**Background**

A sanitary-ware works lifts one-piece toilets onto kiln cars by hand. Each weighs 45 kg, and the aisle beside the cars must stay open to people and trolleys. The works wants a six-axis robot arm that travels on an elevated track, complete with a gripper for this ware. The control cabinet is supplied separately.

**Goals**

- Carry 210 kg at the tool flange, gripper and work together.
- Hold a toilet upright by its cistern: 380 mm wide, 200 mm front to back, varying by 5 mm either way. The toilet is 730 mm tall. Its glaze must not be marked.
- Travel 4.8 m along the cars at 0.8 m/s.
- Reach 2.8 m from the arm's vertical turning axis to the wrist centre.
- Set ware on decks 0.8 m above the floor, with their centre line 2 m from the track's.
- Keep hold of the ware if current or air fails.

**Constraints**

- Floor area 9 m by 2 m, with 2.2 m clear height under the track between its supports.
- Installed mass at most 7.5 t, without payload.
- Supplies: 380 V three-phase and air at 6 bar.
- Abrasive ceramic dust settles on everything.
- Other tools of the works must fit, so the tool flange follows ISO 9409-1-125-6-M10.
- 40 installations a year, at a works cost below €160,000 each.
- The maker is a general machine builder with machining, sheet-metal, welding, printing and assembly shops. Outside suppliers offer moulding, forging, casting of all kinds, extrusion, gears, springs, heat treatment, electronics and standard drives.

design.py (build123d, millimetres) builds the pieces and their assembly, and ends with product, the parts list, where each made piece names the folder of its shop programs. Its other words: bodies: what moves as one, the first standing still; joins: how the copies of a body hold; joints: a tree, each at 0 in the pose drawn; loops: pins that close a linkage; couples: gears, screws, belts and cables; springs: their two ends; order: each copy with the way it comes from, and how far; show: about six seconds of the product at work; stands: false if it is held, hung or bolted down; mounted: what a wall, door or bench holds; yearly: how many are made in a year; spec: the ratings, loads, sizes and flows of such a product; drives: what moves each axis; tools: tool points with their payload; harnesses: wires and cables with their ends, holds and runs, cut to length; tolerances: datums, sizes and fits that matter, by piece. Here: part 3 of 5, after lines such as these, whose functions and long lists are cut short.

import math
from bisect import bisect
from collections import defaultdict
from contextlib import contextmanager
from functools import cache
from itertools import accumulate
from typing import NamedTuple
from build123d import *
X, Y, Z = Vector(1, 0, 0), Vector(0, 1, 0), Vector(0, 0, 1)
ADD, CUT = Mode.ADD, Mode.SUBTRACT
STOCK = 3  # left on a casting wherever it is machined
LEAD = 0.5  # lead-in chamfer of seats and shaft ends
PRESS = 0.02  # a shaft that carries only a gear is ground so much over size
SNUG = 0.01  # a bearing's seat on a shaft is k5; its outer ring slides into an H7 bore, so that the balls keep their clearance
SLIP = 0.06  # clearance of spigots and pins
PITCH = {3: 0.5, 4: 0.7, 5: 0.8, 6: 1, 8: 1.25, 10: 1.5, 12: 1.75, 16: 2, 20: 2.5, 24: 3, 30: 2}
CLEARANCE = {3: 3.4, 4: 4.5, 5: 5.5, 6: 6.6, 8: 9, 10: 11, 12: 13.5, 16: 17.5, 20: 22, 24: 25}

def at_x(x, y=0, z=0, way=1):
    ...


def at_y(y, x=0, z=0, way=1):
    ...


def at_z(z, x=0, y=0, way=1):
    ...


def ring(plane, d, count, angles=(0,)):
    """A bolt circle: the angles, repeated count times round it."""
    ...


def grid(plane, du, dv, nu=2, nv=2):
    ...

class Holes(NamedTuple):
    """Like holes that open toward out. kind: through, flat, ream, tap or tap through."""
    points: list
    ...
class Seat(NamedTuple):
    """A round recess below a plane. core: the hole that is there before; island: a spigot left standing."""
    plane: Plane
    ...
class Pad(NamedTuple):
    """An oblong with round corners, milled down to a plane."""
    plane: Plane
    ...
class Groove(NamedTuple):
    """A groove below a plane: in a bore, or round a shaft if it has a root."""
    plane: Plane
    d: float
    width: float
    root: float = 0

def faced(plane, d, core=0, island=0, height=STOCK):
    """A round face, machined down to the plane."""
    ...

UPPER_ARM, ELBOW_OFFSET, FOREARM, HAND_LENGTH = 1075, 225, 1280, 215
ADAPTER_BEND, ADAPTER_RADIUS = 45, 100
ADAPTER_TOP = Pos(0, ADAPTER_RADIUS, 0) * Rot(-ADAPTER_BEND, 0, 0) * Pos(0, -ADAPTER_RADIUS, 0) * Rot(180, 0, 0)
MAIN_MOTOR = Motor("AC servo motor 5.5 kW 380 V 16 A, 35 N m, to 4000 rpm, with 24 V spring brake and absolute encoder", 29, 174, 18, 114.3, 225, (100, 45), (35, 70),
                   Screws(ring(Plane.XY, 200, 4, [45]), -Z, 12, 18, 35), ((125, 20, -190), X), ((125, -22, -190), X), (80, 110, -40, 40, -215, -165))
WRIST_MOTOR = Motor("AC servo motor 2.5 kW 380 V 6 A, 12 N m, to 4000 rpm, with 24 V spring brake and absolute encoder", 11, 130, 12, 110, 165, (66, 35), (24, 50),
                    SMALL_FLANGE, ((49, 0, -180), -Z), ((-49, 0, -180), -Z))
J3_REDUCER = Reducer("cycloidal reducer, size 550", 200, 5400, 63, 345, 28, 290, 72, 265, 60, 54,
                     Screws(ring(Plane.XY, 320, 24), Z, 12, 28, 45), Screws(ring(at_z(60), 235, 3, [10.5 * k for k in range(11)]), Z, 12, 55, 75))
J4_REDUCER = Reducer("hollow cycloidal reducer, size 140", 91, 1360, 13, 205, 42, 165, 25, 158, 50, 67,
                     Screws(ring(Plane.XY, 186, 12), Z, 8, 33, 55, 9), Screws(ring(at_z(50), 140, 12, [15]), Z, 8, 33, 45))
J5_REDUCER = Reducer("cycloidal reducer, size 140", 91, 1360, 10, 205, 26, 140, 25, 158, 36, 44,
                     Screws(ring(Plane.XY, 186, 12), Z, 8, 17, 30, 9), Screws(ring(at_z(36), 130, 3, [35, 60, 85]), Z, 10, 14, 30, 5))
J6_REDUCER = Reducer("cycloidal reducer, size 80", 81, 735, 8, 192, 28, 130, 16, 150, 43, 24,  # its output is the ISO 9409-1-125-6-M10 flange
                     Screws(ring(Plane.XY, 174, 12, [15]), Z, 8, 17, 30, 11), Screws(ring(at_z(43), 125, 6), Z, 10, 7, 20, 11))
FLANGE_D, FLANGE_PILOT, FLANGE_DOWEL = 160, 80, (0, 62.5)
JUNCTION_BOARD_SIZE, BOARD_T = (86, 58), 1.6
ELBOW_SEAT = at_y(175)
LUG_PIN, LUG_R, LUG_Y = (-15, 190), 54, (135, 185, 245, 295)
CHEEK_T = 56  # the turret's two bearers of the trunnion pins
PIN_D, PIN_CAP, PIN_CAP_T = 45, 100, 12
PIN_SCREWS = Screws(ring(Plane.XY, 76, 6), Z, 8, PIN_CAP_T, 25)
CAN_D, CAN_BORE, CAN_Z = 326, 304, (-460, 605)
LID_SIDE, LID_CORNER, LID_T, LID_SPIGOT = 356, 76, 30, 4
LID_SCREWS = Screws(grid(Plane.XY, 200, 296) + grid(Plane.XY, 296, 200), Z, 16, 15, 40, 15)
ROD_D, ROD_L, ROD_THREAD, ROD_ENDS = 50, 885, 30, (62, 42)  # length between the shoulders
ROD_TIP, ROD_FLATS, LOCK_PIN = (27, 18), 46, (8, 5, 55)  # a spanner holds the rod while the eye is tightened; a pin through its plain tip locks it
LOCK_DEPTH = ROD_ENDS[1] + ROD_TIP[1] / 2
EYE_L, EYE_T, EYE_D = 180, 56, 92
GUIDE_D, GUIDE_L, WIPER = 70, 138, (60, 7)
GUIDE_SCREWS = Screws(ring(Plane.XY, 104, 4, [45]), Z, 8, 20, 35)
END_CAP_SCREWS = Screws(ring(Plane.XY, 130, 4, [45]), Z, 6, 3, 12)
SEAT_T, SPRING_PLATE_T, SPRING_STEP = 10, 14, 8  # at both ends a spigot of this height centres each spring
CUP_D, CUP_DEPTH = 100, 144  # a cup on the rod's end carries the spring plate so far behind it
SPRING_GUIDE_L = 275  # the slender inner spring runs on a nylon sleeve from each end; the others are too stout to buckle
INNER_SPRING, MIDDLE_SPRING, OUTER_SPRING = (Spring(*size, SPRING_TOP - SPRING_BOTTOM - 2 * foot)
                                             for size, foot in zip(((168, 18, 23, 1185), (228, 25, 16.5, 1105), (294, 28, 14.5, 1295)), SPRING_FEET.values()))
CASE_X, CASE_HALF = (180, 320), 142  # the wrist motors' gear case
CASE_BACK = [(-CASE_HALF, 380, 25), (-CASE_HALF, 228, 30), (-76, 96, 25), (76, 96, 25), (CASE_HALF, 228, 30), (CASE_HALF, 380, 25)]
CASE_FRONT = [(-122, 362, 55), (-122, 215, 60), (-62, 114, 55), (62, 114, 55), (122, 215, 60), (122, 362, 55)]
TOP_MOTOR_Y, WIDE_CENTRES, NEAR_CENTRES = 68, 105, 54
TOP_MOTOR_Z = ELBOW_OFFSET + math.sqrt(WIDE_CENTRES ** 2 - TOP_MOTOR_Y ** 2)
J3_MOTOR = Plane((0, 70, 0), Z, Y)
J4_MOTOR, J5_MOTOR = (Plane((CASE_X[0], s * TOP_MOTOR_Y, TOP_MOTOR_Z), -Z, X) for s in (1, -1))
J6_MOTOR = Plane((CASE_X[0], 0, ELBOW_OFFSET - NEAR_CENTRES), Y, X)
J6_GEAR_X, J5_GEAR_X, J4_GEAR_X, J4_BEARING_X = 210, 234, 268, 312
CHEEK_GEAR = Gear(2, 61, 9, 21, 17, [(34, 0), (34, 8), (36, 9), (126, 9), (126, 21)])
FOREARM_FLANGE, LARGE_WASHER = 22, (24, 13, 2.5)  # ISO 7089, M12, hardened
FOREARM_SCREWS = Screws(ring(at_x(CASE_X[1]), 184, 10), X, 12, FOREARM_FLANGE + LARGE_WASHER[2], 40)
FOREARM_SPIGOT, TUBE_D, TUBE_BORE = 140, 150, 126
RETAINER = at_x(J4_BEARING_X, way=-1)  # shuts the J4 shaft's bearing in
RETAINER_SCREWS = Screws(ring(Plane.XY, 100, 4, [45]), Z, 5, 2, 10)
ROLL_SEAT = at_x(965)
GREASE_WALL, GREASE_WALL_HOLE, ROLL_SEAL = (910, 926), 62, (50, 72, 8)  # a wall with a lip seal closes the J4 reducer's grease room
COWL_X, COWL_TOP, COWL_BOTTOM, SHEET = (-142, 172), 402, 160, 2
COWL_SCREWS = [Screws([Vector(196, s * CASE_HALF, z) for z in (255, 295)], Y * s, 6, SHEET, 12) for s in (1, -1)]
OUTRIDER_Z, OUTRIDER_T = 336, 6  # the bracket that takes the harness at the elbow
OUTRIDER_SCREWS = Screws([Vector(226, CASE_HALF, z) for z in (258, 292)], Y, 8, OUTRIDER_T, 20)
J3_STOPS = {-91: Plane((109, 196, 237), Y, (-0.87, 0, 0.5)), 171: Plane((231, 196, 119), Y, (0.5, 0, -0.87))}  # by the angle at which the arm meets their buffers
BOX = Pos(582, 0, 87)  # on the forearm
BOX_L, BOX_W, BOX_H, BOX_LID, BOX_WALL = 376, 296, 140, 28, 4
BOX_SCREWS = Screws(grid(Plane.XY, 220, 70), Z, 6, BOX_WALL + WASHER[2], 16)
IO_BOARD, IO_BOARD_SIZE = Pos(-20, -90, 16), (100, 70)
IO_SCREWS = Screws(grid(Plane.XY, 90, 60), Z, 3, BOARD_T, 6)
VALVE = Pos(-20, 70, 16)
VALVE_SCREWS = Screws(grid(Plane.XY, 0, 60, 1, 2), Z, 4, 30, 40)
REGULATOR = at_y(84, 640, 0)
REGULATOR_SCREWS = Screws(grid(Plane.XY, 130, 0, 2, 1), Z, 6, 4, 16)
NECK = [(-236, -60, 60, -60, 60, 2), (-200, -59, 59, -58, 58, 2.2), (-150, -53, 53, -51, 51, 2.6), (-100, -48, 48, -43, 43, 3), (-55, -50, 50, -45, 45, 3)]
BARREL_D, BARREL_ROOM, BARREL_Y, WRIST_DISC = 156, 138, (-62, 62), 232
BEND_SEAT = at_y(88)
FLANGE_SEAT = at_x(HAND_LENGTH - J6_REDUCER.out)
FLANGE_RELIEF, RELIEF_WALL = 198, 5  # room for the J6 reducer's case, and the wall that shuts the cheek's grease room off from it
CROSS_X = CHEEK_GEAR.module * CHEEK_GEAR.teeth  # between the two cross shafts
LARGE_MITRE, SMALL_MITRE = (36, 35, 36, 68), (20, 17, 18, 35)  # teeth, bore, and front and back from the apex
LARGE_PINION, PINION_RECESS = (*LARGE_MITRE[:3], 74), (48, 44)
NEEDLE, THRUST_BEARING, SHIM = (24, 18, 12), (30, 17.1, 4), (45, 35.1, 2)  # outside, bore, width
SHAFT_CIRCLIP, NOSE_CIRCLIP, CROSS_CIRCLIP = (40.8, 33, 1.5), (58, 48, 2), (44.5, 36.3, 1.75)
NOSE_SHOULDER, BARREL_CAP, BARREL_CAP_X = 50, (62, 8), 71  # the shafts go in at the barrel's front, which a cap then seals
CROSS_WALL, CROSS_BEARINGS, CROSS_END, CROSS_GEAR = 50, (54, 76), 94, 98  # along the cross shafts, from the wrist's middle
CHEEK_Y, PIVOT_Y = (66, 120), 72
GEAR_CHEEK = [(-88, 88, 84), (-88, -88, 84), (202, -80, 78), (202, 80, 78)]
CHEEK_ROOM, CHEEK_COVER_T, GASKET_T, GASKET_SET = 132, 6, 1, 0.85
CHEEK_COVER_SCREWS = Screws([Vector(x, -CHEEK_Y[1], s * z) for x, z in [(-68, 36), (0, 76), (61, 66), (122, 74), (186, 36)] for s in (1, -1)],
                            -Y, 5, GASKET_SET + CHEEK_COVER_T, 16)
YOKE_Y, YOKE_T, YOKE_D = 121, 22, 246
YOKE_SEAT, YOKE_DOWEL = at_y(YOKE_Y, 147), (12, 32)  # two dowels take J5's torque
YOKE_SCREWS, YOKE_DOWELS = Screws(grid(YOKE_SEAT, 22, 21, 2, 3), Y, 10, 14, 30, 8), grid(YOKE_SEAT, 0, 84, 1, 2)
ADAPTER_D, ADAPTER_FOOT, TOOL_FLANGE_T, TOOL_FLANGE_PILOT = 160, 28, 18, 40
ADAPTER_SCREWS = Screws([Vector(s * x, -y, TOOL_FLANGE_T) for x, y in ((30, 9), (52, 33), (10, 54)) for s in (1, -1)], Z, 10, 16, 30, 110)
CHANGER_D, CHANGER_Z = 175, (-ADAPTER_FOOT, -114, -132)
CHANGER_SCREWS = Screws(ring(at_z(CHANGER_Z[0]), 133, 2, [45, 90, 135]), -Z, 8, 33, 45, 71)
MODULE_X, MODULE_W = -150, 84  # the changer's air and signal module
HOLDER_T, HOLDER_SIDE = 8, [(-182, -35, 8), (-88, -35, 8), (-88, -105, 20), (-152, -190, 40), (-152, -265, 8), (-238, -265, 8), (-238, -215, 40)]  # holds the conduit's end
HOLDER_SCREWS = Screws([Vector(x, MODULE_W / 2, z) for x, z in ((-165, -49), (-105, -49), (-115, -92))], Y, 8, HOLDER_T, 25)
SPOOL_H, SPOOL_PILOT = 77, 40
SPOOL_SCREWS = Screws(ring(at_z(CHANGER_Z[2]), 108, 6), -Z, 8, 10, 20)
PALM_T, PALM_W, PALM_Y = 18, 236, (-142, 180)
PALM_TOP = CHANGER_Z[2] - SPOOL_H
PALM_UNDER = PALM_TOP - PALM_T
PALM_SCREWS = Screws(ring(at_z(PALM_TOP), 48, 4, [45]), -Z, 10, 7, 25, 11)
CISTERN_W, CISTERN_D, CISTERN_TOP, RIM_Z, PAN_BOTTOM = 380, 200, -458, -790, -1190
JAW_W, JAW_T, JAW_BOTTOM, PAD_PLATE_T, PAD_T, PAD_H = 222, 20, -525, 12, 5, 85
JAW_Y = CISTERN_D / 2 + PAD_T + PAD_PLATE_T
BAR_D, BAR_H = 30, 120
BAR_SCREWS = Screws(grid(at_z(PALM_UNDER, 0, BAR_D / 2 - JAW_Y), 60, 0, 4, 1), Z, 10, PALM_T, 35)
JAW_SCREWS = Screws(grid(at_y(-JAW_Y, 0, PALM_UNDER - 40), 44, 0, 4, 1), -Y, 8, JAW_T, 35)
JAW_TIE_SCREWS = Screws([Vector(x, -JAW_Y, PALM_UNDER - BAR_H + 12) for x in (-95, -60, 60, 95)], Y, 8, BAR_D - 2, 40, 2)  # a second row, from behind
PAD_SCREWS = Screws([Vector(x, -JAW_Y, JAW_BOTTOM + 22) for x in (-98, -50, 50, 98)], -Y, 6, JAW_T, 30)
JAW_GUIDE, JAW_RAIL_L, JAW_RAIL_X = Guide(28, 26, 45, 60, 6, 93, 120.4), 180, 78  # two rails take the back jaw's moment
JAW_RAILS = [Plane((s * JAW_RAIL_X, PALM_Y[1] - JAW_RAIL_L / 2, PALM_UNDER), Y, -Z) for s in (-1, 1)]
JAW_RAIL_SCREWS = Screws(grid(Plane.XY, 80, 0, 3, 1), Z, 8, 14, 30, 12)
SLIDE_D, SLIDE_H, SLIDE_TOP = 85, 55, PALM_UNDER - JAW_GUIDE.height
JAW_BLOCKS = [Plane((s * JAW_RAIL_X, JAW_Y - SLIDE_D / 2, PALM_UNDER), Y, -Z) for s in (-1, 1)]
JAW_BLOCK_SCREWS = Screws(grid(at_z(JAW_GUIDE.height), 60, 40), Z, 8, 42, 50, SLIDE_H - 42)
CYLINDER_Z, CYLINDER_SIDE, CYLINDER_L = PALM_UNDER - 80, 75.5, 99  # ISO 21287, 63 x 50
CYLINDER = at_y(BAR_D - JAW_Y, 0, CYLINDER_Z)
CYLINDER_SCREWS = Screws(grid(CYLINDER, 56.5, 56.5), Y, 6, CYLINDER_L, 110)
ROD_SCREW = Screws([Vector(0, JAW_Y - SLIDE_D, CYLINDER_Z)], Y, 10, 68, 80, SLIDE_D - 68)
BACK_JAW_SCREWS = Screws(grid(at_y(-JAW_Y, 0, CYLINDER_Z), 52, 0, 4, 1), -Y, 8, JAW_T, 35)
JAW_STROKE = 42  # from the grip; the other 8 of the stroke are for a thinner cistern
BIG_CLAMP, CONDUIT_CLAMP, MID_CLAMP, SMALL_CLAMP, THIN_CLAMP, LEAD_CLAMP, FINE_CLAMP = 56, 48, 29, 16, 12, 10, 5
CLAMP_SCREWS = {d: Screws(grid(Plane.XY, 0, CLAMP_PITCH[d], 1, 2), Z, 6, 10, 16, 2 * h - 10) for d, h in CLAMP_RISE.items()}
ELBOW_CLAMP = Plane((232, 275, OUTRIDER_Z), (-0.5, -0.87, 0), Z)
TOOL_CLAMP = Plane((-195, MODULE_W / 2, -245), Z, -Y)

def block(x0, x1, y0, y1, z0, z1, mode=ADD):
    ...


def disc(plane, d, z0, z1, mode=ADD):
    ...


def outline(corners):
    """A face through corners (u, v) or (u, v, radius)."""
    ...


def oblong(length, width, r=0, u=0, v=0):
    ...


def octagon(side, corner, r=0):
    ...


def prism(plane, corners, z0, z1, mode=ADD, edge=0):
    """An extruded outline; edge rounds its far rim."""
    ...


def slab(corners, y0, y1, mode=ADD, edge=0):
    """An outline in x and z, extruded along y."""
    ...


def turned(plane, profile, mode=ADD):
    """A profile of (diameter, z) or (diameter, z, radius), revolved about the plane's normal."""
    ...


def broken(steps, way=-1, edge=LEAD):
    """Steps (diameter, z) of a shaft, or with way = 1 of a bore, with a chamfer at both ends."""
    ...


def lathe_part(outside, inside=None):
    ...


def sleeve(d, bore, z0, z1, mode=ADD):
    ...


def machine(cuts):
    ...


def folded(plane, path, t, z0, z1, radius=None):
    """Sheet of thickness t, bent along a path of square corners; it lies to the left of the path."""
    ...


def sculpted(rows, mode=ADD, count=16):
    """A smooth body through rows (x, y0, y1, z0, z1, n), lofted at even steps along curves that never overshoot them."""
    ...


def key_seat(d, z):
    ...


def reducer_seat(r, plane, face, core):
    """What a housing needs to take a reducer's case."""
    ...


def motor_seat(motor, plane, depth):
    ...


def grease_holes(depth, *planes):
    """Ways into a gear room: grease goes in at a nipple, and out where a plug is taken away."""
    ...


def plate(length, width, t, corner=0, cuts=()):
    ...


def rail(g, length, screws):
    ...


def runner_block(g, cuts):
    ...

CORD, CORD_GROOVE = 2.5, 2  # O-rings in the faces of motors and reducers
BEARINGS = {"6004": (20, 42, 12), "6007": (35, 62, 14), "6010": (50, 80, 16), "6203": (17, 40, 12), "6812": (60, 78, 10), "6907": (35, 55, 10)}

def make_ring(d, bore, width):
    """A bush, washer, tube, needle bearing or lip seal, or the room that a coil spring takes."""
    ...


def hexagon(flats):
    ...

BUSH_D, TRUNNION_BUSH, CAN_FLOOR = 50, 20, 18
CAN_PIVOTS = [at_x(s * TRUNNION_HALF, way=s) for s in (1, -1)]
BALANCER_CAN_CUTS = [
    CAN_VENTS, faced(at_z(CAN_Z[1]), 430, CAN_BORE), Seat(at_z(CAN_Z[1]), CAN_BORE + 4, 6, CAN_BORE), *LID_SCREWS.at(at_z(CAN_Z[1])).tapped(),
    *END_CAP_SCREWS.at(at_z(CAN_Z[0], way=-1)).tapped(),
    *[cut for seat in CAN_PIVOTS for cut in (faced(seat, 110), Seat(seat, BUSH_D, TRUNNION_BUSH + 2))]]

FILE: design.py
@cache
def balancer_can_casting():
    back, front = CAN_Z[0], CAN_Z[1] + STOCK
    with BuildPart() as part:
        turned(Plane.XY, [(0, back), (250, back, 15), (CAN_D, back + 70, 40), (CAN_D, front), (0, front)])
        prism(Plane.XY, octagon(LID_SIDE, LID_CORNER, 25), front, front - 45, edge=6)
        for seat in CAN_PIVOTS:
            turned(seat, [(0, STOCK), (90, STOCK), (120, -40), (0, -40)])
        turned(Plane.XY, [(0, back), (100, back), (100, back + CAN_FLOOR), (240, back + CAN_FLOOR, 10), (CAN_BORE, back + 76, 30), (CAN_BORE, front), (0, front)], CUT)
    return part.part


def make_balancer_can():
    with BuildPart() as part:
        add(balancer_can_casting())
        machine(BALANCER_CAN_CUTS)
    return part.part


BREATHERS = Holes(ring(at_z(LID_T), 220, 4), Z, 6.6, LID_T + LID_SPIGOT)
BALANCER_LID_CUTS = [
    BREATHERS, faced(at_z(0, way=-1), 430, island=CAN_BORE + 4 - 2 * SLIP, height=LID_SPIGOT),
    faced(at_z(LID_T), 144, GUIDE_D - 2 * STOCK), Seat(at_z(LID_T), GUIDE_D, LID_T + LID_SPIGOT + 0.5, GUIDE_D - 2 * STOCK),
    *LID_SCREWS.clear(), *GUIDE_SCREWS.at(at_z(LID_T)).tapped()]


@cache
def balancer_lid_casting():
    with BuildPart() as part:
        prism(Plane.XY, octagon(LID_SIDE, LID_CORNER, 25), -STOCK, LID_T, edge=4)
        disc(Plane.XY, 134, 0, LID_T + STOCK)
        disc(Plane.XY, CAN_BORE + 10, -LID_SPIGOT, 0)
        disc(Plane.XY, GUIDE_D - 2 * STOCK, -20, 50, CUT)
    return part.part


def make_balancer_lid():
    with BuildPart() as part:
        add(balancer_lid_casting())
        machine(BALANCER_LID_CUTS)
    return part.part


def make_balancer_cap():
    with BuildPart() as part:
        disc(Plane.XY, 160, 0, END_CAP_SCREWS.grip)
        machine([*END_CAP_SCREWS.clear(), Holes([Z * END_CAP_SCREWS.grip], Z, 6, END_CAP_SCREWS.grip)])  # with a breather
    return part.part


GUIDE_FACE = GUIDE_SCREWS.grip
GUIDE_NIPPLE = at_y(-64, 0, 7, -1)
ROD_GUIDE = (broken([(GUIDE_D - SLIP, GUIDE_FACE - GUIDE_L), (GUIDE_D - SLIP, 0), (128, 0), (128, GUIDE_FACE)], edge=1),
             broken([(ROD_D + 0.1, GUIDE_FACE - GUIDE_L), (ROD_D + 0.1, GUIDE_FACE - WIPER[1]), (WIPER[0], GUIDE_FACE - WIPER[1]), (WIPER[0], GUIDE_FACE)], 1, 1))
ROD_GUIDE_CUTS = [*GUIDE_SCREWS.clear(), *grease_holes(40, GUIDE_NIPPLE)]


def make_rod_guide():
    with BuildPart() as part:
        lathe_part(*ROD_GUIDE)
        machine(ROD_GUIDE_CUTS)
    return part.part


PISTON_T, RELIEF = 28, (26.6, 5)  # the threads' reliefs: diameter and width
ROD_NOSE = ROD_L + ROD_ENDS[1]
BALANCER_ROD = broken([(ROD_THREAD, -ROD_ENDS[0]), (ROD_THREAD, 0), (ROD_D - 2, 0), (ROD_D, 1), (ROD_D, ROD_L - 1), (ROD_D - 2, ROD_L),
                       (ROD_THREAD, ROD_L), (ROD_THREAD, ROD_NOSE - 1.5), (ROD_TIP[0], ROD_NOSE), (ROD_TIP[0], ROD_NOSE + ROD_TIP[1])], edge=1.5)
ROD_RELIEFS = (2 - PISTON_T, ROD_L)
BALANCER_ROD_CUTS = [*(Pad(Plane((s * ROD_FLATS / 2, 0, 70), Z, X * s), 30, ROD_D, (ROD_D - ROD_FLATS) / 2) for s in (1, -1)),
                     Holes([Vector(ROD_TIP[0] / 2, 0, ROD_L + LOCK_DEPTH)], X, LOCK_PIN[0], ROD_TIP[0])]


def make_balancer_rod():
    with BuildPart() as part:
        lathe_part(BALANCER_ROD)
        for z in ROD_RELIEFS:
            sleeve(ROD_THREAD + 1, RELIEF[0], z, z + RELIEF[1], CUT)
        machine(BALANCER_ROD_CUTS)
    return part.part


SPRING_GUIDE_FLANGE, SPRING_GUIDE_Z = MIDDLE_SPRING.bore - 2, SPRING_STEP / 2


def spring_end(t, bore):
    """The outside and inside of a plate with a spigot for the outer spring and a recess for the guide's flange."""
    d, spigot = OUTER_SPRING.d, OUTER_SPRING.bore - 2
    return (broken([(d, -t), (d, 0), (spigot, 0), (spigot, SPRING_STEP)], edge=1),
            broken([(bore, -t), (bore, SPRING_GUIDE_Z), (SPRING_GUIDE_FLANGE, SPRING_GUIDE_Z), (SPRING_GUIDE_FLANGE, SPRING_STEP)], 1))


SPRING_PLATE, SPRING_SEAT = spring_end(SPRING_PLATE_T, CUP_D), spring_end(SEAT_T, GUIDE_D + 0.2)
CUP_COLLAR, CUP_SEAT = -CUP_DEPTH - SPRING_PLATE_T, CUP_D + 4 * PRESS
ROD_CUP = (broken([(124, CUP_COLLAR - 12), (124, CUP_COLLAR), (CUP_SEAT, CUP_COLLAR), (CUP_SEAT, SPRING_GUIDE_Z - CUP_DEPTH), (CUP_D - 1, SPRING_STEP - CUP_DEPTH), (CUP_D - 1, 0)], edge=1),
           broken([(72, CUP_COLLAR - 12), (72, -PISTON_T), (ROD_THREAD + 0.5, -PISTON_T), (ROD_THREAD + 0.5, 0)], 1))
SPRING_GUIDE = (broken([(SPRING_GUIDE_FLANGE + 4 * PRESS, 0), (SPRING_GUIDE_FLANGE + 4 * PRESS, 1.5 * SPRING_STEP), (INNER_SPRING.bore - 3, 1.5 * SPRING_STEP),
                        (INNER_SPRING.bore - 3, SPRING_GUIDE_L - 30), (INNER_SPRING.bore - 16, SPRING_GUIDE_L)]),
                [(CUP_D + 5, 0), (CUP_D + 5, SPRING_GUIDE_L)])


def make_rod_cup():
    with BuildPart() as part:
        lathe_part(*ROD_CUP)
    return part.part


def make_spring_guide():
    with BuildPart() as part:
        lathe_part(*SPRING_GUIDE)
    return part.part


def make_spring_plate():
    with BuildPart() as part:
        lathe_part(*SPRING_PLATE)
    return part.part


def make_spring_seat():
    with BuildPart() as part:
        lathe_part(*SPRING_SEAT)
    return part.part


def make_outer_spring():
    return make_ring(OUTER_SPRING.d, OUTER_SPRING.bore, OUTER_SPRING.fitted)


def make_middle_spring():  # wound left-handed, so that no coil catches
    return make_ring(MIDDLE_SPRING.d, MIDDLE_SPRING.bore, MIDDLE_SPRING.fitted)


def make_inner_spring():
    return make_ring(INNER_SPRING.d, INNER_SPRING.bore, INNER_SPRING.fitted)


EYE_SIDE = [(-EYE_L, -28), (-70, -28, 40), (-35, -EYE_D / 2, 40), (EYE_D / 2, -EYE_D / 2, 45), (EYE_D / 2, EYE_D / 2, 45), (-35, EYE_D / 2, 40), (-70, 28, 40), (-EYE_L, 28)]
ROD_EYE_CUTS = [Seat(at_z(EYE_T / 2), BUSH_D, EYE_T + 0.5), Holes([Vector(LOCK_DEPTH - EYE_L, 0, EYE_T / 2)], Z, LOCK_PIN[0], EYE_T),
                Holes([X * -EYE_L], -X, ROD_THREAD - PITCH[ROD_THREAD], ROD_ENDS[1] + ROD_TIP[1] + 4, "flat"), Holes([X * -EYE_L], -X, ROD_THREAD, ROD_ENDS[1] + 4, "tap")]


def make_rod_eye():
    with BuildPart() as part:
        prism(Plane.XY, EYE_SIDE, -EYE_T / 2, EYE_T / 2)
        machine(ROD_EYE_CUTS)
    return part.part


TRUNNION_PIN, LUG_PIN_STEPS = (broken([(PIN_D - SLIP, -length), (PIN_D - SLIP, 0), (PIN_CAP, 0), (PIN_CAP, PIN_CAP_T)], edge=1)
                               for length in (CHEEK_T + 2 + TRUNNION_BUSH + 1.7, LUG_Y[3] - LUG_Y[0] - 14))


def flanged_pin(steps):
    with BuildPart() as part:
        lathe_part(steps)
        machine(PIN_SCREWS.clear())
    return part.part


def make_trunnion_pin():
    return flanged_pin(TRUNNION_PIN)


def make_lug_pin():
    return flanged_pin(LUG_PIN_STEPS)


# ---------------------------------------------------------------- Elbow and forearm

CASE_MOUTH = at_x(CASE_X[1], 0, ELBOW_OFFSET)
CASE_NIPPLE, CASE_PLUG, J3_PLUG = at_z(380, 225, TOP_MOTOR_Y), at_z(380, 225, -TOP_MOTOR_Y), at_y(82, -118, way=-1)

ELBOW_HOUSING_CUTS = [
    *reducer_seat(J3_REDUCER, ELBOW_SEAT, 392, J3_REDUCER.spigot - 2 * STOCK),
    Pad(Plane(J3_MOTOR.origin, X, -Y), 192, 192), *motor_seat(MAIN_MOTOR, J3_MOTOR, 12),
    Pad(at_x(CASE_X[0], 0, TOP_MOTOR_Z, -1), 290, 140), Pad(Plane(J6_MOTOR.origin, Y, -X), 128, 128),
    *[cut for seat in (J4_MOTOR, J5_MOTOR, J6_MOTOR) for cut in motor_seat(WRIST_MOTOR, seat, 8)],
    faced(CASE_MOUTH, 224, FOREARM_SPIGOT - 2 * STOCK), Seat(CASE_MOUTH, FOREARM_SPIGOT + 7, CORD_GROOVE, FOREARM_SPIGOT - 2 * STOCK, lead=0),
    Seat(CASE_MOUTH.offset(-CORD_GROOVE), FOREARM_SPIGOT, 10, FOREARM_SPIGOT - 2 * STOCK),
    *FOREARM_SCREWS.at(Pos(0, 0, ELBOW_OFFSET)).tapped(), *[cut for screws in COWL_SCREWS for cut in screws.tapped()], *OUTRIDER_SCREWS.tapped(),
    Holes(ring(ELBOW_SEAT, 364, 24, [7.5]), Y, 8, 12, "tap"),  # for an extra stop that narrows the range
    *grease_holes(31, CASE_NIPPLE, CASE_PLUG), *grease_holes(18, J3_PLUG), *[Holes([stop.origin], stop.z_dir, 10, 31, "tap") for stop in J3_STOPS.values()]]


@cache
def elbow_housing_casting():
    back, front = CASE_X
    back_stop, front_stop = J3_STOPS.values()
    with BuildPart() as part:
        prism(Plane.YZ, CASE_BACK, back + 2, back + 62, edge=6)
        loft([at_x(back + 55) * outline([(0.95 * y, ELBOW_OFFSET + 0.95 * (z - ELBOW_OFFSET), r + 10) for y, z, r in CASE_BACK]), at_x(front - 8) * outline(CASE_FRONT)])
        disc(CASE_MOUTH, 212, -12, STOCK)
        for seat in (J4_MOTOR, J5_MOTOR, J6_MOTOR):
            prism(seat, oblong(126, 126, 12), -STOCK, 4)
        prism(at_z(356, 275), oblong(44, 170, 12), 0, 22, edge=4)  # equipment pad
        turned(ELBOW_SEAT, [(0, STOCK), (385, STOCK), (385, -27, 8), (340, -30), (325, -93, 20), (0, -93)])
        slab([(0, -150), (120, -120, 80), (290, 110, 30), (290, 226), (100, 226, 30), (0, 150)], 138, 90, edge=10)
        slab([(60, 150), (120, 90), (215, 180, 15), (200, 226), (100, 226)], 130, 141)
        prism(back_stop, oblong(50, 56, 6), -70, 0)
        prism(front_stop, oblong(94, 56, 6, -22), -60, 0)
        slab([(70, 130), (135, 100), (220, 176), (132, 236, 10)], 147, 174)
        prism(J3_MOTOR, oblong(182, 182, 14), -STOCK, 14)
        # Rooms for the reducer and the gears
        disc(ELBOW_SEAT, J3_REDUCER.spigot - 2 * STOCK, -J3_REDUCER.sunk - 3, 5, CUT)
        disc(J3_MOTOR, MAIN_MOTOR.pilot - 2 * STOCK, -5, 50, CUT)
        turned(CASE_MOUTH, [(0, 5), (FOREARM_SPIGOT - 2 * STOCK, 5), (FOREARM_SPIGOT - 2 * STOCK, -20), (144, -26), (144, back + 22 - front), (0, back + 22 - front)], CUT)
        for seat, depth in ((J4_MOTOR, 112), (J5_MOTOR, 112), (J6_MOTOR, 56)):
            turned(seat, [(0, -5), (WRIST_MOTOR.pilot - 2 * STOCK, -5), (WRIST_MOTOR.pilot - 2 * STOCK, 12), (95, 20), (95, depth, 3), (0, depth)], CUT)
    return part.part


def make_elbow_housing():
    with BuildPart() as part:
        add(elbow_housing_casting())
        machine(ELBOW_HOUSING_CUTS)
    return part.part


COWL_TAB = [(COWL_X[1] - 5, 240), (208, 240, 6), (208, 310, 6), (COWL_X[1] - 5, 310)]


def make_motor_cowl():
    back, front = COWL_X
    with BuildPart() as part:
        folded(Plane.YZ, [(-CASE_HALF, COWL_TOP), (CASE_HALF, COWL_TOP), (CASE_HALF, COWL_BOTTOM)], SHEET, back, front)
        slab(COWL_TAB, CASE_HALF, CASE_HALF + SHEET)
        disc(at_y(CASE_HALF), 350, -1, SHEET + 1, CUT)
        disc(at_z(COWL_TOP, back, -CASE_HALF), 3 * SHEET, 0, SHEET, CUT)
        slab(oblong(150, 52, 12, front - 25, 366), CASE_HALF - 1, CASE_HALF + SHEET + 1, CUT)  # the harness goes in here
        machine(COWL_SCREWS[0].clear())
    return part.part


def make_cowl_back():
    back, front = COWL_X
    with BuildPart() as part:
        folded(Plane.XY, [(front, -CASE_HALF), (back, -CASE_HALF), (back, CASE_HALF + SHEET)], SHEET, COWL_BOTTOM, COWL_TOP + SHEET)
        slab(COWL_TAB, -CASE_HALF, -CASE_HALF - SHEET)
        machine(COWL_SCREWS[1].clear())
    return part.part


OUTRIDER_CUTS = CLAMP_SCREWS[BIG_CLAMP].at(ELBOW_CLAMP).tapped(OUTRIDER_T)


def make_outrider():
    with BuildPart() as part:
        folded(Plane.YZ, [(230, OUTRIDER_Z), (CASE_HALF, OUTRIDER_Z), (CASE_HALF, 242)], OUTRIDER_T, 211, 275, 8)
        prism(Plane.XY, [(211, 200), (275, 200), (275, 320, 12), (185, 320, 12), (185, 250, 12)], OUTRIDER_Z - OUTRIDER_T, OUTRIDER_Z)
        machine([*OUTRIDER_SCREWS.clear(), *OUTRIDER_CUTS])
    return part.part


J4_PLUG, J4_NIPPLE = (Plane(Rot(turn, 0, 0) * at_y(-J4_REDUCER.d / 2, 933, way=-1).location) for turn in (15, 105))
FOREARM_BOSS = Plane(Rot(-33, 0, 0) * at_y(-112, 904, way=-1).location)  # for the user's equipment
FOREARM_CUTS = [
    faced(RETAINER, FOREARM_SPIGOT + 16, 68), faced(at_x(CASE_X[1], way=-1), 220, island=FOREARM_SPIGOT - SLIP, height=CASE_X[1] - J4_BEARING_X),
    Groove(at_x(CASE_X[1] + FOREARM_FLANGE, way=-1), 214, STOCK + 1, TUBE_D + 8),
    Seat(RETAINER, BEARINGS["6010"][1], BEARINGS["6010"][2], 68), *RETAINER_SCREWS.at(RETAINER).tapped(),
    Holes(FOREARM_SCREWS.points, -X, CLEARANCE[12], FOREARM_FLANGE), *grease_holes(24, J4_PLUG, J4_NIPPLE), Holes([FOREARM_BOSS.origin], FOREARM_BOSS.z_dir, 10, 20, "tap"),
    *reducer_seat(J4_REDUCER, ROLL_SEAT, 216, J4_REDUCER.spigot - 2 * STOCK), Seat(at_x(GREASE_WALL[1]), *ROLL_SEAL[1:], GREASE_WALL_HOLE),
    *BOX_SCREWS.at(BOX).tapped(), *REGULATOR_SCREWS.at(REGULATOR).tapped()]


@cache
def forearm_casting():  # its flange and walls are sized for A356 as cast, for the shop has no T6 furnace for castings
    back, flange, front = J4_BEARING_X - STOCK, CASE_X[1], ROLL_SEAT.origin.X + STOCK
    bell, heads = J4_REDUCER.spigot - 2 * STOCK, flange + FOREARM_FLANGE + STOCK
    with BuildPart() as part:
        turned(Plane.YZ, [(0, back), (FOREARM_SPIGOT + 2 * STOCK, back), (FOREARM_SPIGOT + 2 * STOCK, flange - STOCK), (210, flange - STOCK), (210, heads, 2), (TUBE_D + 4, heads, 1.5),
                          (TUBE_D, 400, 100), (TUBE_D, 865, 40), (J4_REDUCER.d, 920, 30), (J4_REDUCER.d, front), (0, front)])
        for x in sorted({p.X for p in BOX_SCREWS.at(BOX).points}):
            prism(at_z(BOX.position.Z, x), oblong(36, 94, 12), -40, 0)
        for p in REGULATOR_SCREWS.at(REGULATOR).points:
            disc(Plane(p, X, Y), 28, -25, 0)
        turned(FOREARM_BOSS, [(0, -35), (38, -35), (36, 0, 5), (0, 0)])
        turned(Plane.YZ, [(0, back), (68, back), (68, heads - 5), (TUBE_BORE, heads + STOCK, 10), (TUBE_BORE, 875, 30), (TUBE_D, GREASE_WALL[0], 8),
                          *((GREASE_WALL_HOLE, x) for x in GREASE_WALL), (bell, GREASE_WALL[1], 3), (bell, front), (0, front)], CUT)
    return part.part


def make_forearm():
    with BuildPart() as part:
        add(forearm_casting())
        machine(FOREARM_CUTS)
    return part.part


def make_bearing_retainer():
    with BuildPart() as part:
        sleeve(116, 73, 0, RETAINER_SCREWS.grip)
        machine(RETAINER_SCREWS.clear())
    return part.part


# The three concentric drive shafts; z is the distance from the elbow's axis
JOURNAL = 20 + SNUG
J5_NOSE = FOREARM - LARGE_PINION[3] - SHIM[2] - BEARINGS["6907"][2]
J4_ENDS, J5_ENDS = (J4_GEAR_X + 16, ROLL_SEAT.origin.X - 1), (J5_GEAR_X + 14, FOREARM - SMALL_MITRE[3] - THRUST_BEARING[2])
J6_ENDS, J4_NOSE = (J6_GEAR_X + 2, FOREARM - SMALL_MITRE[2]), GREASE_WALL[0] + 2
NEEDLES = (J5_ENDS[0] + 258, J5_ENDS[1] - NEEDLE[2])  # on these the J6 shaft whirls at 5400 rpm; it runs at 2970 at most
J4_SHAFT = broken([(50 + SNUG, J4_ENDS[0]), (50 + SNUG, J4_BEARING_X + 16), (55, J4_BEARING_X + 16), (55, J4_NOSE), (50 + SNUG, J4_NOSE), (50 + SNUG, J4_ENDS[1])])
J5_SHAFT = broken([(35 + SNUG, J5_ENDS[0]), (35 + SNUG, J4_GEAR_X + 14), (38, J4_GEAR_X + 14), (38, J5_NOSE), (35 + SNUG, J5_NOSE), (35 + SNUG, J5_ENDS[1])])
J6_SHAFT = broken([(17 + SNUG, J6_ENDS[0]), (17 + SNUG, J5_GEAR_X + 12), (NEEDLE[1], J5_GEAR_X + 12), (NEEDLE[1], J5_ENDS[1] - 1), (17 + SNUG, J5_ENDS[1] - 1),
                   (17 + SNUG, J6_ENDS[1])], edge=0.3)
J4_BORE, J5_TUBE, NEEDLE_WAY = [(40, J4_ENDS[0]), (40, J4_ENDS[1])], 22, NEEDLE[0] + 0.5
J5_BORE = [(J5_TUBE, J5_ENDS[0]), (J5_TUBE, NEEDLES[1]), (NEEDLE[0], NEEDLES[1]), (NEEDLE[0], J5_ENDS[1] - LEAD), (NEEDLE[0] + 2 * LEAD, J5_ENDS[1])]
J5_DEEP_BORE = [(NEEDLE_WAY, J5_ENDS[0]), (NEEDLE_WAY, NEEDLES[0] - 0.2), (NEEDLE[0], NEEDLES[0]), (NEEDLE[0], NEEDLES[0] + NEEDLE[2] + 1), (J5_TUBE, NEEDLES[0] + NEEDLE[2] + 1.6)]
J5_GROOVE = Groove(at_z(FOREARM - PINION_RECESS[1], way=-1), 36, 1.6, SHAFT_CIRCLIP[1])
J4_SHAFT_CUTS = [key_seat(50, z) for z in (J4_ENDS[0] + 14, J4_ENDS[1] - 14)]
J5_SHAFT_CUTS = [key_seat(35, z) for z in (J5_ENDS[0] + 10, J5_ENDS[1] - 21)]
J6_SHAFT_CUTS = [key_seat(17, z) for z in (J6_ENDS[0] + 10, J6_ENDS[1] - 10)]
CROSS_SHAFT = broken([(17 + PRESS, SMALL_MITRE[2] + 1), (17 + PRESS, SMALL_MITRE[3]), (JOURNAL, SMALL_MITRE[3]), (JOURNAL, CROSS_BEARINGS[0] + 12), (25, CROSS_BEARINGS[0] + 12),
                      (25, CROSS_BEARINGS[1]), (JOURNAL, CROSS_BEARINGS[1]), (JOURNAL, CROSS_GEAR), (17 + PRESS, CROSS_GEAR), (17 + PRESS, CROSS_GEAR + CHEEK_GEAR.z1)])
CROSS_SHAFT_CUTS = [key_seat(17, z) for z in (SMALL_MITRE[2] + 9, CROSS_GEAR + 9)]


def keyed_shaft(steps, seats, bore=None):
    with BuildPart() as part:
        lathe_part(steps, bore)
        machine(seats)
    return part.part


def make_j4_shaft():
    return keyed_shaft(J4_SHAFT, J4_SHAFT_CUTS, J4_BORE)


def make_j5_shaft():
    return keyed_shaft(J5_SHAFT, [*J5_SHAFT_CUTS, J5_GROOVE], J5_DEEP_BORE + J5_BORE[1:])


def make_j6_shaft():
    return keyed_shaft(J6_SHAFT, J6_SHAFT_CUTS)


def make_cross_shaft():
    return keyed_shaft(CROSS_SHAFT, CROSS_SHAFT_CUTS)


# ---------------------------------------------------------------- Wrist

WRIST_SEAT = at_x(ROLL_SEAT.origin.X - FOREARM)
WRIST_BACK = at_x(WRIST_SEAT.origin.X + J4_REDUCER.out - 4, way=-1)
WRIST_NIPPLE, WRIST_PLUG = at_y(-60, -178, way=-1), Plane(Rot(0, 50, 0) * at_x(BARREL_D / 2).location)  # neck and barrel share their grease, through an open bearing
WRIST_STOPS = [at_z(s * 46, -140, way=s) for s in (1, -1)]


def cross_bore(x):
    """Takes a cross shaft's two bearings, between a lip and a circlip."""
    mouth = at_y(-CROSS_END, x, way=-1)
    return [Holes([mouth.origin], -Y, 36, CROSS_END - CROSS_WALL + 1, "flat"), Seat(mouth, BEARINGS["6004"][1], CROSS_END - CROSS_BEARINGS[0], 36),
            Groove(at_y(-CROSS_BEARINGS[1] - 13.85, x, way=-1), CROSS_CIRCLIP[0], 1.85)]


NOSE_X = J5_NOSE - FOREARM
NECK_END = NOSE_X - 8
WRIST_JACKS = Holes(grid(WRIST_BACK, 0, 174, 1, 2), -X, 6.6, 24)  # tooling holes
WRIST_HOUSING_CUTS = [
    WRIST_JACKS, faced(WRIST_BACK, 202, J4_REDUCER.nose - 30), Seat(WRIST_BACK, J4_REDUCER.nose, 4, 90), Holes([X * NECK_END], -X, NOSE_SHOULDER, 28, "flat"),
    Seat(at_x(BARREL_D / 2), BARREL_CAP[0], 18, BARREL_CAP[0] - 2 * STOCK, lead=0), Seat(at_x(-BARREL_ROOM / 2), BEARINGS["6907"][1], -BARREL_ROOM / 2 - NOSE_X, NOSE_SHOULDER, lead=0),
    Groove(at_x(NOSE_X + BEARINGS["6907"][2] + 2.15), NOSE_CIRCLIP[0], 2.15),
    Holes(J4_REDUCER.output.at(WRIST_SEAT).points, -X, CLEARANCE[8], J4_REDUCER.output.grip),
    *reducer_seat(J5_REDUCER, BEND_SEAT, WRIST_DISC + 8, J5_REDUCER.spigot - 2 * STOCK),
    faced(at_y(-CROSS_END, way=-1), 80), faced(at_y(-PIVOT_Y, way=-1), 110, island=BEARINGS["6812"][0] + SNUG, height=CROSS_END - PIVOT_Y), *cross_bore(0),
    *grease_holes(22, WRIST_NIPPLE), Holes([WRIST_PLUG.origin], WRIST_PLUG.z_dir, 6, (BARREL_D - BARREL_ROOM) / 2, "tap through")]


@cache
def wrist_housing_casting():
    back = WRIST_BACK.origin.X
    heads = back + 4 + J4_REDUCER.output.grip
    with BuildPart() as part:
        turned(Plane.YZ, [(0, back - STOCK), (194, back - STOCK), (192, back + 20, 5), (168, back + 24, 3), (164, heads, 3), (0, heads)])
        turned(at_y(0), [(0, -CROSS_END - STOCK), (66, -CROSS_END - STOCK), (66, BARREL_Y[0]), (BARREL_D, BARREL_Y[0], 14), (BARREL_D, BARREL_Y[1] - 10), (BARREL_D + 20, BARREL_Y[1]),
                         (WRIST_DISC, BARREL_Y[1], 8), (WRIST_DISC, BEND_SEAT.origin.Y + STOCK), (0, BEND_SEAT.origin.Y + STOCK)])
        sculpted(NECK)
        disc(WRIST_NIPPLE, 22, -12, 0)
        for seat in WRIST_STOPS:
            prism(seat, oblong(36, 42, 6), 0, 10, CUT)
        turned(at_y(0), [(0, -CROSS_WALL), (BARREL_ROOM, -CROSS_WALL, 8), (BARREL_ROOM, 50), (J5_REDUCER.spigot - 2 * STOCK, 54), (J5_REDUCER.spigot - 2 * STOCK, 100), (0, 100)], CUT)
        turned(Plane.YZ, [(0, back - 5), (J4_REDUCER.nose - 2 * STOCK, back - 5), (J4_REDUCER.nose - 2 * STOCK, back + 1), (92, back + 1), (90, -200, 50), (60, -105), (60, NECK_END), (0, NECK_END)], CUT)
        turned(at_x(-BARREL_ROOM / 2), [(0, -1), (53, -1), (61, 3), (61, 12), (0, 12)], CUT)  # leads the bearing in
        slab([(BARREL_CAP_X - 10, -35), (BARREL_CAP_X + 1, -18), (BARREL_CAP_X + 1, 18), (BARREL_CAP_X - 10, 35)], -38, 38)
        disc(Plane.YZ, BARREL_CAP[0] - 2 * STOCK, 0, BARREL_D, CUT)
    return part.part


def make_wrist_housing():
    with BuildPart() as part:
        add(wrist_housing_casting())
        machine(WRIST_HOUSING_CUTS)
    return part.part


HAND_NIPPLE, HAND_PLUG = (Plane(Rot(turn, 0, 0) * at_y(97, 146).location) for turn in (60, -60))
HAND_HOUSING_CUTS = [
    *reducer_seat(J6_REDUCER, FLANGE_SEAT, FLANGE_RELIEF, 100),
    Pad(at_y(-CHEEK_Y[1], 57, way=-1), 310, 196), Seat(at_y(-CROSS_END, way=-1), BEARINGS["6812"][1], CROSS_END - PIVOT_Y, 73), *cross_bore(CROSS_X),
    *CHEEK_COVER_SCREWS.tapped(), Pad(YOKE_SEAT, 70, 130), *YOKE_SCREWS.tapped(), Holes(YOKE_DOWELS, Y, YOKE_DOWEL[0], YOKE_DOWEL[1] / 2 + 2, "ream"),
    *grease_holes(49, HAND_NIPPLE, HAND_PLUG)]


@cache
def hand_housing_casting():
    face = FLANGE_SEAT.origin.X + STOCK
    with BuildPart() as core:
        for x in (0, CROSS_X):
            disc(at_y(0, x), CHEEK_ROOM, -CHEEK_Y[1] - STOCK, -CROSS_END)
        disc(FLANGE_SEAT, FLANGE_RELIEF + 2 * RELIEF_WALL, -RELIEF_WALL, 60, CUT)
    with BuildPart() as part:
        turned(Plane.YZ, [(0, 80), (66, 80), (150, 120, 40), (196, 150, 20), (196, face), (0, face)])
        disc(at_y(0, CROSS_X), 80, -CHEEK_Y[0] - 5, 42)
        slab(GEAR_CHEEK, -CHEEK_Y[1] - STOCK, -CHEEK_Y[0], edge=8)
        slab(oblong(48, 112, 8, 146), 50, YOKE_Y + STOCK)
        for boss in (HAND_NIPPLE, HAND_PLUG):
            disc(boss, 16, -14, 0)
        disc(FLANGE_SEAT, FLANGE_RELIEF, STOCK, 60, CUT)
        # Room for the wrist housing, the mitre gears and the spur gears
        turned(at_y(0), [(0, -CHEEK_Y[0]), (BARREL_D + 8, -CHEEK_Y[0]), (BARREL_D + 8, 48), (BARREL_D + 28, 58), (WRIST_DISC + 8, 58), (WRIST_DISC + 8, 130), (0, 130)], CUT)
        disc(at_y(0, CROSS_X), 60, -CROSS_WALL, 32, CUT)
        turned(Plane.YZ, [(0, CROSS_X - 6), (70, CROSS_X - 6), (98, CROSS_X + 12), (100, face), (0, face)], CUT)
        disc(FLANGE_SEAT, J6_REDUCER.spigot - 2 * STOCK, 1 - J6_REDUCER.sunk, STOCK, CUT)
        add(core.part, mode=CUT)
        disc(at_y(0), 73, -CHEEK_Y[1], 0, CUT)
    return part.part


def make_hand_housing():
    with BuildPart() as part:
        add(hand_housing_casting())
        machine(HAND_HOUSING_CUTS)
    return part.part


def make_wrist_stop():
    return plate(32, 38, 5, 4)


def make_cheek_gasket():
    with BuildPart() as part:
        slab(GEAR_CHEEK, -CHEEK_Y[1], -CHEEK_Y[1] - GASKET_T)
        for x in (0, CROSS_X):
            disc(at_y(-CHEEK_Y[1], x), CHEEK_ROOM, -GASKET_T, 0, CUT)
        machine(CHEEK_COVER_SCREWS.clear())
    return part.part


CHEEK_NIPPLE, CHEEK_PLUG = (at_y(-CHEEK_Y[1] - CHEEK_COVER_SCREWS.grip, x, z, -1) for x, z in ((0, 40), (CROSS_X, -40)))
CHEEK_COVER_CUTS = [Holes([CHEEK_NIPPLE.origin, CHEEK_PLUG.origin], -Y, 6, CHEEK_COVER_T, "tap through")]


def make_cheek_cover():
    with BuildPart() as part:
        slab(GEAR_CHEEK, -CHEEK_Y[1] - GASKET_SET, -CHEEK_Y[1] - CHEEK_COVER_SCREWS.grip)
        machine([*CHEEK_COVER_SCREWS.clear(), *CHEEK_COVER_CUTS])
    return part.part


YOKE_JACKS = Holes(ring(at_y(YOKE_Y + YOKE_T), 200, 3), Y, 6.6, YOKE_T + STOCK)  # tooling holes
YOKE_CUTS = [YOKE_JACKS, Pad(at_y(YOKE_Y, 152, way=-1), 64, 210), Seat(at_y(YOKE_Y - STOCK, way=-1), J5_REDUCER.nose, STOCK + 3),
             *J5_REDUCER.output.at(BEND_SEAT).clear(), *YOKE_SCREWS.clear(), Holes([p + Y * YOKE_T for p in YOKE_DOWELS], Y, YOKE_DOWEL[0], YOKE_T, "ream")]


@cache
def yoke_casting():
    r = YOKE_D / 2
    with BuildPart() as part:
        slab([(-r, r, r - 1), (-r, -r, r - 1), (45, -r, 120), (171, -58, 14), (171, 58, 14), (45, r, 120)], YOKE_Y - STOCK, YOKE_Y + YOKE_T, edge=7)
        turned(at_y(YOKE_Y + YOKE_T), [(0, -5), (80, -5), (92, 1), (0, 1)], CUT)
    return part.part


def make_yoke():
    with BuildPart() as part:
        add(yoke_casting())
        machine(YOKE_CUTS)
    return part.part


# ---------------------------------------------------------------- Forearm box and air

BOX_CUTS = [*IO_SCREWS.at(IO_BOARD).tapped(), *VALVE_SCREWS.at(VALVE).tapped(), *BOX_SCREWS.clear()]
BOX_PORTS = {"signal": (at_x(-BOX_L / 2, 5, 60, -1), 16), "air": (at_x(-BOX_L / 2, 40, 60, -1), 14), "conduit": (at_x(BOX_L / 2, 70, 70), 63)}


def make_box():
    with BuildPart() as part:
        prism(Plane.XY, oblong(BOX_L, BOX_W, 14), BOX_H, 0, edge=5)
        prism(Plane.XY, oblong(BOX_L - 2 * BOX_WALL, BOX_W - 2 * BOX_WALL, 10), BOX_WALL, BOX_H, CUT)
        for p in IO_SCREWS.at(IO_BOARD).points + VALVE_SCREWS.at(VALVE).points:
            disc(Plane(p), 10, BOX_WALL - p.Z, 0)
        for p in grid(at_z(BOX_H), 250, BOX_W + 8):  # the latches' keepers
            prism(Plane(p), oblong(44, 12, 3), -24, 0)
        for plane, d in BOX_PORTS.values():
            disc(plane, d + 0.4, -BOX_WALL, 0, CUT)
        machine(BOX_CUTS)
    return part.part


def make_box_lid():
    with BuildPart() as part:
        prism(Plane.XY, oblong(BOX_L + 8, BOX_W + 8, 16), 0, BOX_LID, edge=6)
        prism(Plane.XY, oblong(BOX_L - 2 * BOX_WALL, BOX_W - 2 * BOX_WALL, 10), 0, BOX_LID - BOX_WALL, CUT)
        prism(Plane.XY, oblong(BOX_L - 30, BOX_W - 30, 10), 0, BOX_LID, CUT)
        for p in grid(Plane.XY, 250, BOX_W):  # snap latches
            prism(Plane(p, (0, p.Y, 0), (p.Y, 0, 0)), [(2, 0), (10.2, 0), (10.2, -24.1), (9.3, -24.1), (11, -32), (12.4, -32), (12.4, 14), (2, 14)], -18, 18)
    return part.part


def make_box_window():
    return plate(BOX_L - 30, BOX_W - 30, BOX_WALL, 10)


def make_io_board():
    return plate(*IO_BOARD_SIZE, BOARD_T, 0, [Holes(IO_SCREWS.seats(), Z, 3.2, BOARD_T)])


VALVE_PORTS = {"P": at_x(-30, 0, 16, -1), "A": at_x(30, -12, 16), "B": at_x(30, 12, 16), "coil": at_z(46, 0, -58)}


def make_valve():
    with BuildPart() as part:
        prism(Plane.XY, oblong(32, 76, 3), 0, VALVE_SCREWS.grip)
        prism(Plane.XY, oblong(28, 42, 3, v=-58), 2, 36)
        for port in VALVE_PORTS.values():
            disc(port, 14, -16, 0)
        machine(VALVE_SCREWS.clear())
    return part.part


REGULATOR_PORTS = {"in": Plane((-72, 60, 34), Y, -X), "out": Plane((-30, 20, 76), X, Z)}


def make_regulator():
    with BuildPart() as part:
        prism(Plane.XY, oblong(156, 40, 8), 0, REGULATOR_SCREWS.grip)
        prism(Plane.XY, oblong(64, 130, 8, -22, 30), 4, 62, edge=5)
        for v in (0, 62):  # filter bowl and regulator bonnet
            turned(at_x(10, v, 36), [(0, 0), (48, 0), (44, 44 + v, 14), (0, 44 + v)])
        disc(at_y(-35, -22, 34, -1), 42, 0, 18)  # gauge
        for port in REGULATOR_PORTS.values():
            disc(port, 15, -20, 0)
        machine(REGULATOR_SCREWS.clear())
    return part.part


# ---------------------------------------------------------------- Tool

FLANGE_SCREWS = J6_REDUCER.output.at(Pos(0, 0, -J6_REDUCER.out))
TOOL_FLANGE = broken([(FLANGE_PILOT - SLIP, -5), (FLANGE_PILOT - SLIP, 0), (ADAPTER_D, 0), (ADAPTER_D, TOOL_FLANGE_T),  # mates with ISO 9409-1-125-6-M10
                      (TOOL_FLANGE_PILOT - SLIP, TOOL_FLANGE_T), (TOOL_FLANGE_PILOT - SLIP, TOOL_FLANGE_T + 5)])
DOWEL_SLOT = Pad(Plane((*FLANGE_DOWEL, -0.2), Y, Z), 12, 10 + SLIP, TOOL_FLANGE_T + 0.2, 5)  # radial: the pilot centres the flange, and the dowel sets only its angle
TOOL_FLANGE_CUTS = [DOWEL_SLOT, *FLANGE_SCREWS.clear(), *ADAPTER_SCREWS.tapped(TOOL_FLANGE_T + 5)]


def make_tool_flange():
    with BuildPart() as part:
        lathe_part(TOOL_FLANGE)
        machine(TOOL_FLANGE_CUTS)
    return part.part


ADAPTER_FACE = Plane(ADAPTER_TOP * Pos(0, 0, TOOL_FLANGE_T) * Rot(180, 0, 0))
ADAPTER_CUTS = [
    faced(at_z(-ADAPTER_FOOT, way=-1), CHANGER_D + 10), Seat(at_z(-ADAPTER_FOOT, way=-1), SPOOL_PILOT, 6), *CHANGER_SCREWS.tapped(),
    faced(ADAPTER_FACE, ADAPTER_D + 60), Seat(ADAPTER_FACE, TOOL_FLANGE_PILOT, 6), ADAPTER_SCREWS.at(ADAPTER_TOP).clear()[0],
    Holes(ADAPTER_SCREWS.at(ADAPTER_TOP).points, ADAPTER_FACE.z_dir, CLEARANCE[10], ADAPTER_SCREWS.grip)]


@cache
def adapter_casting():
    with BuildPart() as core:
        with Locations((0, 4, 18)):
            Sphere(54)
        split(bisect_by=ADAPTER_FACE.offset(-ADAPTER_SCREWS.grip - STOCK), keep=Keep.BOTTOM)
        split(bisect_by=at_z(-10))
        disc(Plane.XY, SPOOL_PILOT - 2 * STOCK, -ADAPTER_FOOT - 5, 0)
        disc(ADAPTER_FACE, TOOL_FLANGE_PILOT - 2 * STOCK, -30, 5)
    with BuildPart() as part:
        with BuildSketch():
            with Locations(Rot(0, 0, 90)):
                Circle(ADAPTER_D / 2 - 1)
        revolve(axis=Axis((0, ADAPTER_RADIUS, 0), -X), revolution_arc=ADAPTER_BEND)
        turned(Plane.XY, [(0, 1), (CHANGER_D - 3, 1, 4), (CHANGER_D - 3, -ADAPTER_FOOT - STOCK), (0, -ADAPTER_FOOT - STOCK)])
        split(bisect_by=ADAPTER_FACE.offset(STOCK), keep=Keep.BOTTOM)
        add(core.part, mode=CUT)
    return part.part


def make_adapter():
    with BuildPart() as part:
        add(adapter_casting())
        machine(ADAPTER_CUTS)
    return part.part


MASTER_PORTS, TOOL_PORTS = ({port: at_z(z, MODULE_X + x, y, -1) for port, y in (("signal", 0), ("A", -25), ("B", 25))} for x, z in ((-20, -78), (22, -144)))


def make_changer_master():
    top, split, _ = CHANGER_Z
    with BuildPart() as part:
        lathe_part(broken([(70, split - 10), (70, split), (CHANGER_D, split), (CHANGER_D, top), (SPOOL_PILOT - SLIP, top), (SPOOL_PILOT - SLIP, top + 5)]))
        prism(Plane.XY, oblong(110, MODULE_W, 6, MODULE_X + 20), top - 38, top - 4)
        prism(Plane.XY, oblong(64, MODULE_W, 6, MODULE_X + 40), split, top - 30)
        for port in MASTER_PORTS.values():
            disc(port, 15, -14, 0)
        prism(at_x(CHANGER_D / 2, 0, split + 25), hexagon(10), -12, 0, CUT)  # the cam lock's socket
        machine([*CHANGER_SCREWS.clear(), *HOLDER_SCREWS.tapped()])
    return part.part


CONDUIT_BRACKET_CUTS = CLAMP_SCREWS[CONDUIT_CLAMP].at(TOOL_CLAMP).tapped(HOLDER_T)


def make_conduit_bracket():
    with BuildPart() as part:
        slab(HOLDER_SIDE, MODULE_W / 2, MODULE_W / 2 + HOLDER_T)
        machine([*HOLDER_SCREWS.clear(), *CONDUIT_BRACKET_CUTS])
    return part.part


def make_changer_plate():
    _, split, bottom = CHANGER_Z
    with BuildPart() as part:
        disc(Plane.XY, CHANGER_D, bottom, split)
        prism(Plane.XY, oblong(64, MODULE_W, 6, MODULE_X + 40), bottom, split)
        for port in TOOL_PORTS.values():
            disc(port, 15, -14, 0)
        disc(Plane.XY, 70, split - 10, split, CUT)
        machine([*CHANGER_SCREWS.clear(), *SPOOL_SCREWS.tapped(), Seat(at_z(bottom, way=-1), SPOOL_PILOT, 5)])
    return part.part


SPOOL = broken([(86, PALM_TOP), (86, PALM_TOP + 8), (70, PALM_TOP + 38), (70, CHANGER_Z[2] - 10), (132, CHANGER_Z[2] - 10), (132, CHANGER_Z[2]),
                (SPOOL_PILOT - SLIP, CHANGER_Z[2]), (SPOOL_PILOT - SLIP, CHANGER_Z[2] + 4)])
SPOOL_CUTS = [*SPOOL_SCREWS.clear(), *PALM_SCREWS.tapped()]


def make_spool():
    with BuildPart() as part:
        lathe_part(SPOOL)
        machine(SPOOL_CUTS)
    return part.part


JAW_RAIL_HOLES = [cut for seat in JAW_RAILS for cut in JAW_RAIL_SCREWS.at(seat).tapped(PALM_T)]
PALM_CUTS = [*PALM_SCREWS.clear(), *BAR_SCREWS.clear(), *JAW_RAIL_HOLES]


def make_palm():
    with BuildPart() as part:
        block(-PALM_W / 2, PALM_W / 2, *PALM_Y, PALM_UNDER, PALM_TOP)
        machine(PALM_CUTS)
    return part.part


JAW_BAR_CUTS = [*BAR_SCREWS.tapped(), *JAW_SCREWS.tapped(), *JAW_TIE_SCREWS.clear(), *CYLINDER_SCREWS.tapped()]


def make_jaw_bar():
    with BuildPart() as part:
        block(-JAW_W / 2, JAW_W / 2, -JAW_Y, BAR_D - JAW_Y, PALM_UNDER - BAR_H, PALM_UNDER)
        machine(JAW_BAR_CUTS)
    return part.part


def make_jaw_rail():
    return rail(JAW_GUIDE, JAW_RAIL_L, JAW_RAIL_SCREWS)


def make_jaw_block():
    return runner_block(JAW_GUIDE, JAW_BLOCK_SCREWS.tapped())


SLIDE_SCREWS = [JAW_BLOCK_SCREWS.at(seat) for seat in JAW_BLOCKS]
JAW_SLIDE_CUTS = [*[cut for screws in (*SLIDE_SCREWS, ROD_SCREW) for cut in screws.clear()], *BACK_JAW_SCREWS.at(Rot(0, 0, 180)).tapped()]


def make_jaw_slide():
    with BuildPart() as part:
        block(-JAW_W / 2, JAW_W / 2, JAW_Y - SLIDE_D, JAW_Y, SLIDE_TOP - SLIDE_H, SLIDE_TOP)
        machine(JAW_SLIDE_CUTS)
    return part.part


JAW_CUTS, BACK_JAW_CUTS = [*JAW_SCREWS.clear(), *JAW_TIE_SCREWS.tapped(), *PAD_SCREWS.clear()], [*BACK_JAW_SCREWS.clear(), *PAD_SCREWS.clear()]


def jaw_plate(top, cuts):
    with BuildPart() as part:
        slab(oblong(JAW_W, top - JAW_BOTTOM, 4, v=(top + JAW_BOTTOM) / 2), -JAW_Y - JAW_T, -JAW_Y)
        machine(cuts)
    return part.part


def make_jaw():
    return jaw_plate(PALM_UNDER - 4, JAW_CUTS)


def make_back_jaw():
    return jaw_plate(SLIDE_TOP - 1, BACK_JAW_CUTS)


JAW_PAD_CUTS = PAD_SCREWS.tapped(PAD_PLATE_T)
PAD_FACE = oblong(JAW_W, PAD_H, 4, v=JAW_BOTTOM + 12)

def make_pad_plate():
    with BuildPart() as part:
        slab(PAD_FACE, -JAW_Y, PAD_PLATE_T - JAW_Y)
        machine(JAW_PAD_CUTS)
    return part.part


def make_pad():
    with BuildPart() as part:
        slab(PAD_FACE, PAD_PLATE_T - JAW_Y, -CISTERN_D / 2)
    return part.part


PORT_THREAD, FITTING_L = 9.73, 44  # G1/8
CYLINDER_PORTS = {port: at_x(-CYLINDER_SIDE / 2, CYLINDER.origin.Y + y, CYLINDER_Z, -1) for port, y in (("A", 8.2), ("B", CYLINDER_L - 8.2))}
CYLINDER_CUTS = [Holes([port.origin for port in CYLINDER_PORTS.values()], -X, PORT_THREAD, 7.5, "flat"), *CYLINDER_SCREWS.clear()]
SWITCH_SOCKET = at_x(-52, CYLINDER.origin.Y + CYLINDER_L / 2, CYLINDER_Z + 20, -1)
FITTINGS = {"A": ("Port tee", CYLINDER_PORTS["A"].location), "B": ("Check valve", CYLINDER_PORTS["B"].location * Rot(0, 0, 180))}
PILOT_PORT = at_x(16, 0, 16)


def make_cylinder_body():
    with BuildPart() as part:
        prism(CYLINDER, oblong(CYLINDER_SIDE, CYLINDER_SIDE, 7.5), 0, CYLINDER_L)
        disc(SWITCH_SOCKET, 14, -16, 0)
        turned(CYLINDER, [(0, 16), (63, 16), (63, 83), (16.1, 83), (16.1, CYLINDER_L), (0, CYLINDER_L)], CUT)
        machine(CYLINDER_CUTS)
    return part.part


def make_cylinder_rod():
    with BuildPart() as part:
        disc(CYLINDER, 62.9, 24, 83 - JAW_STROKE)
        disc(CYLINDER, 16, 24, JAW_Y - SLIDE_D - CYLINDER.origin.Y)
        machine(ROD_SCREW.tapped())
    return part.part
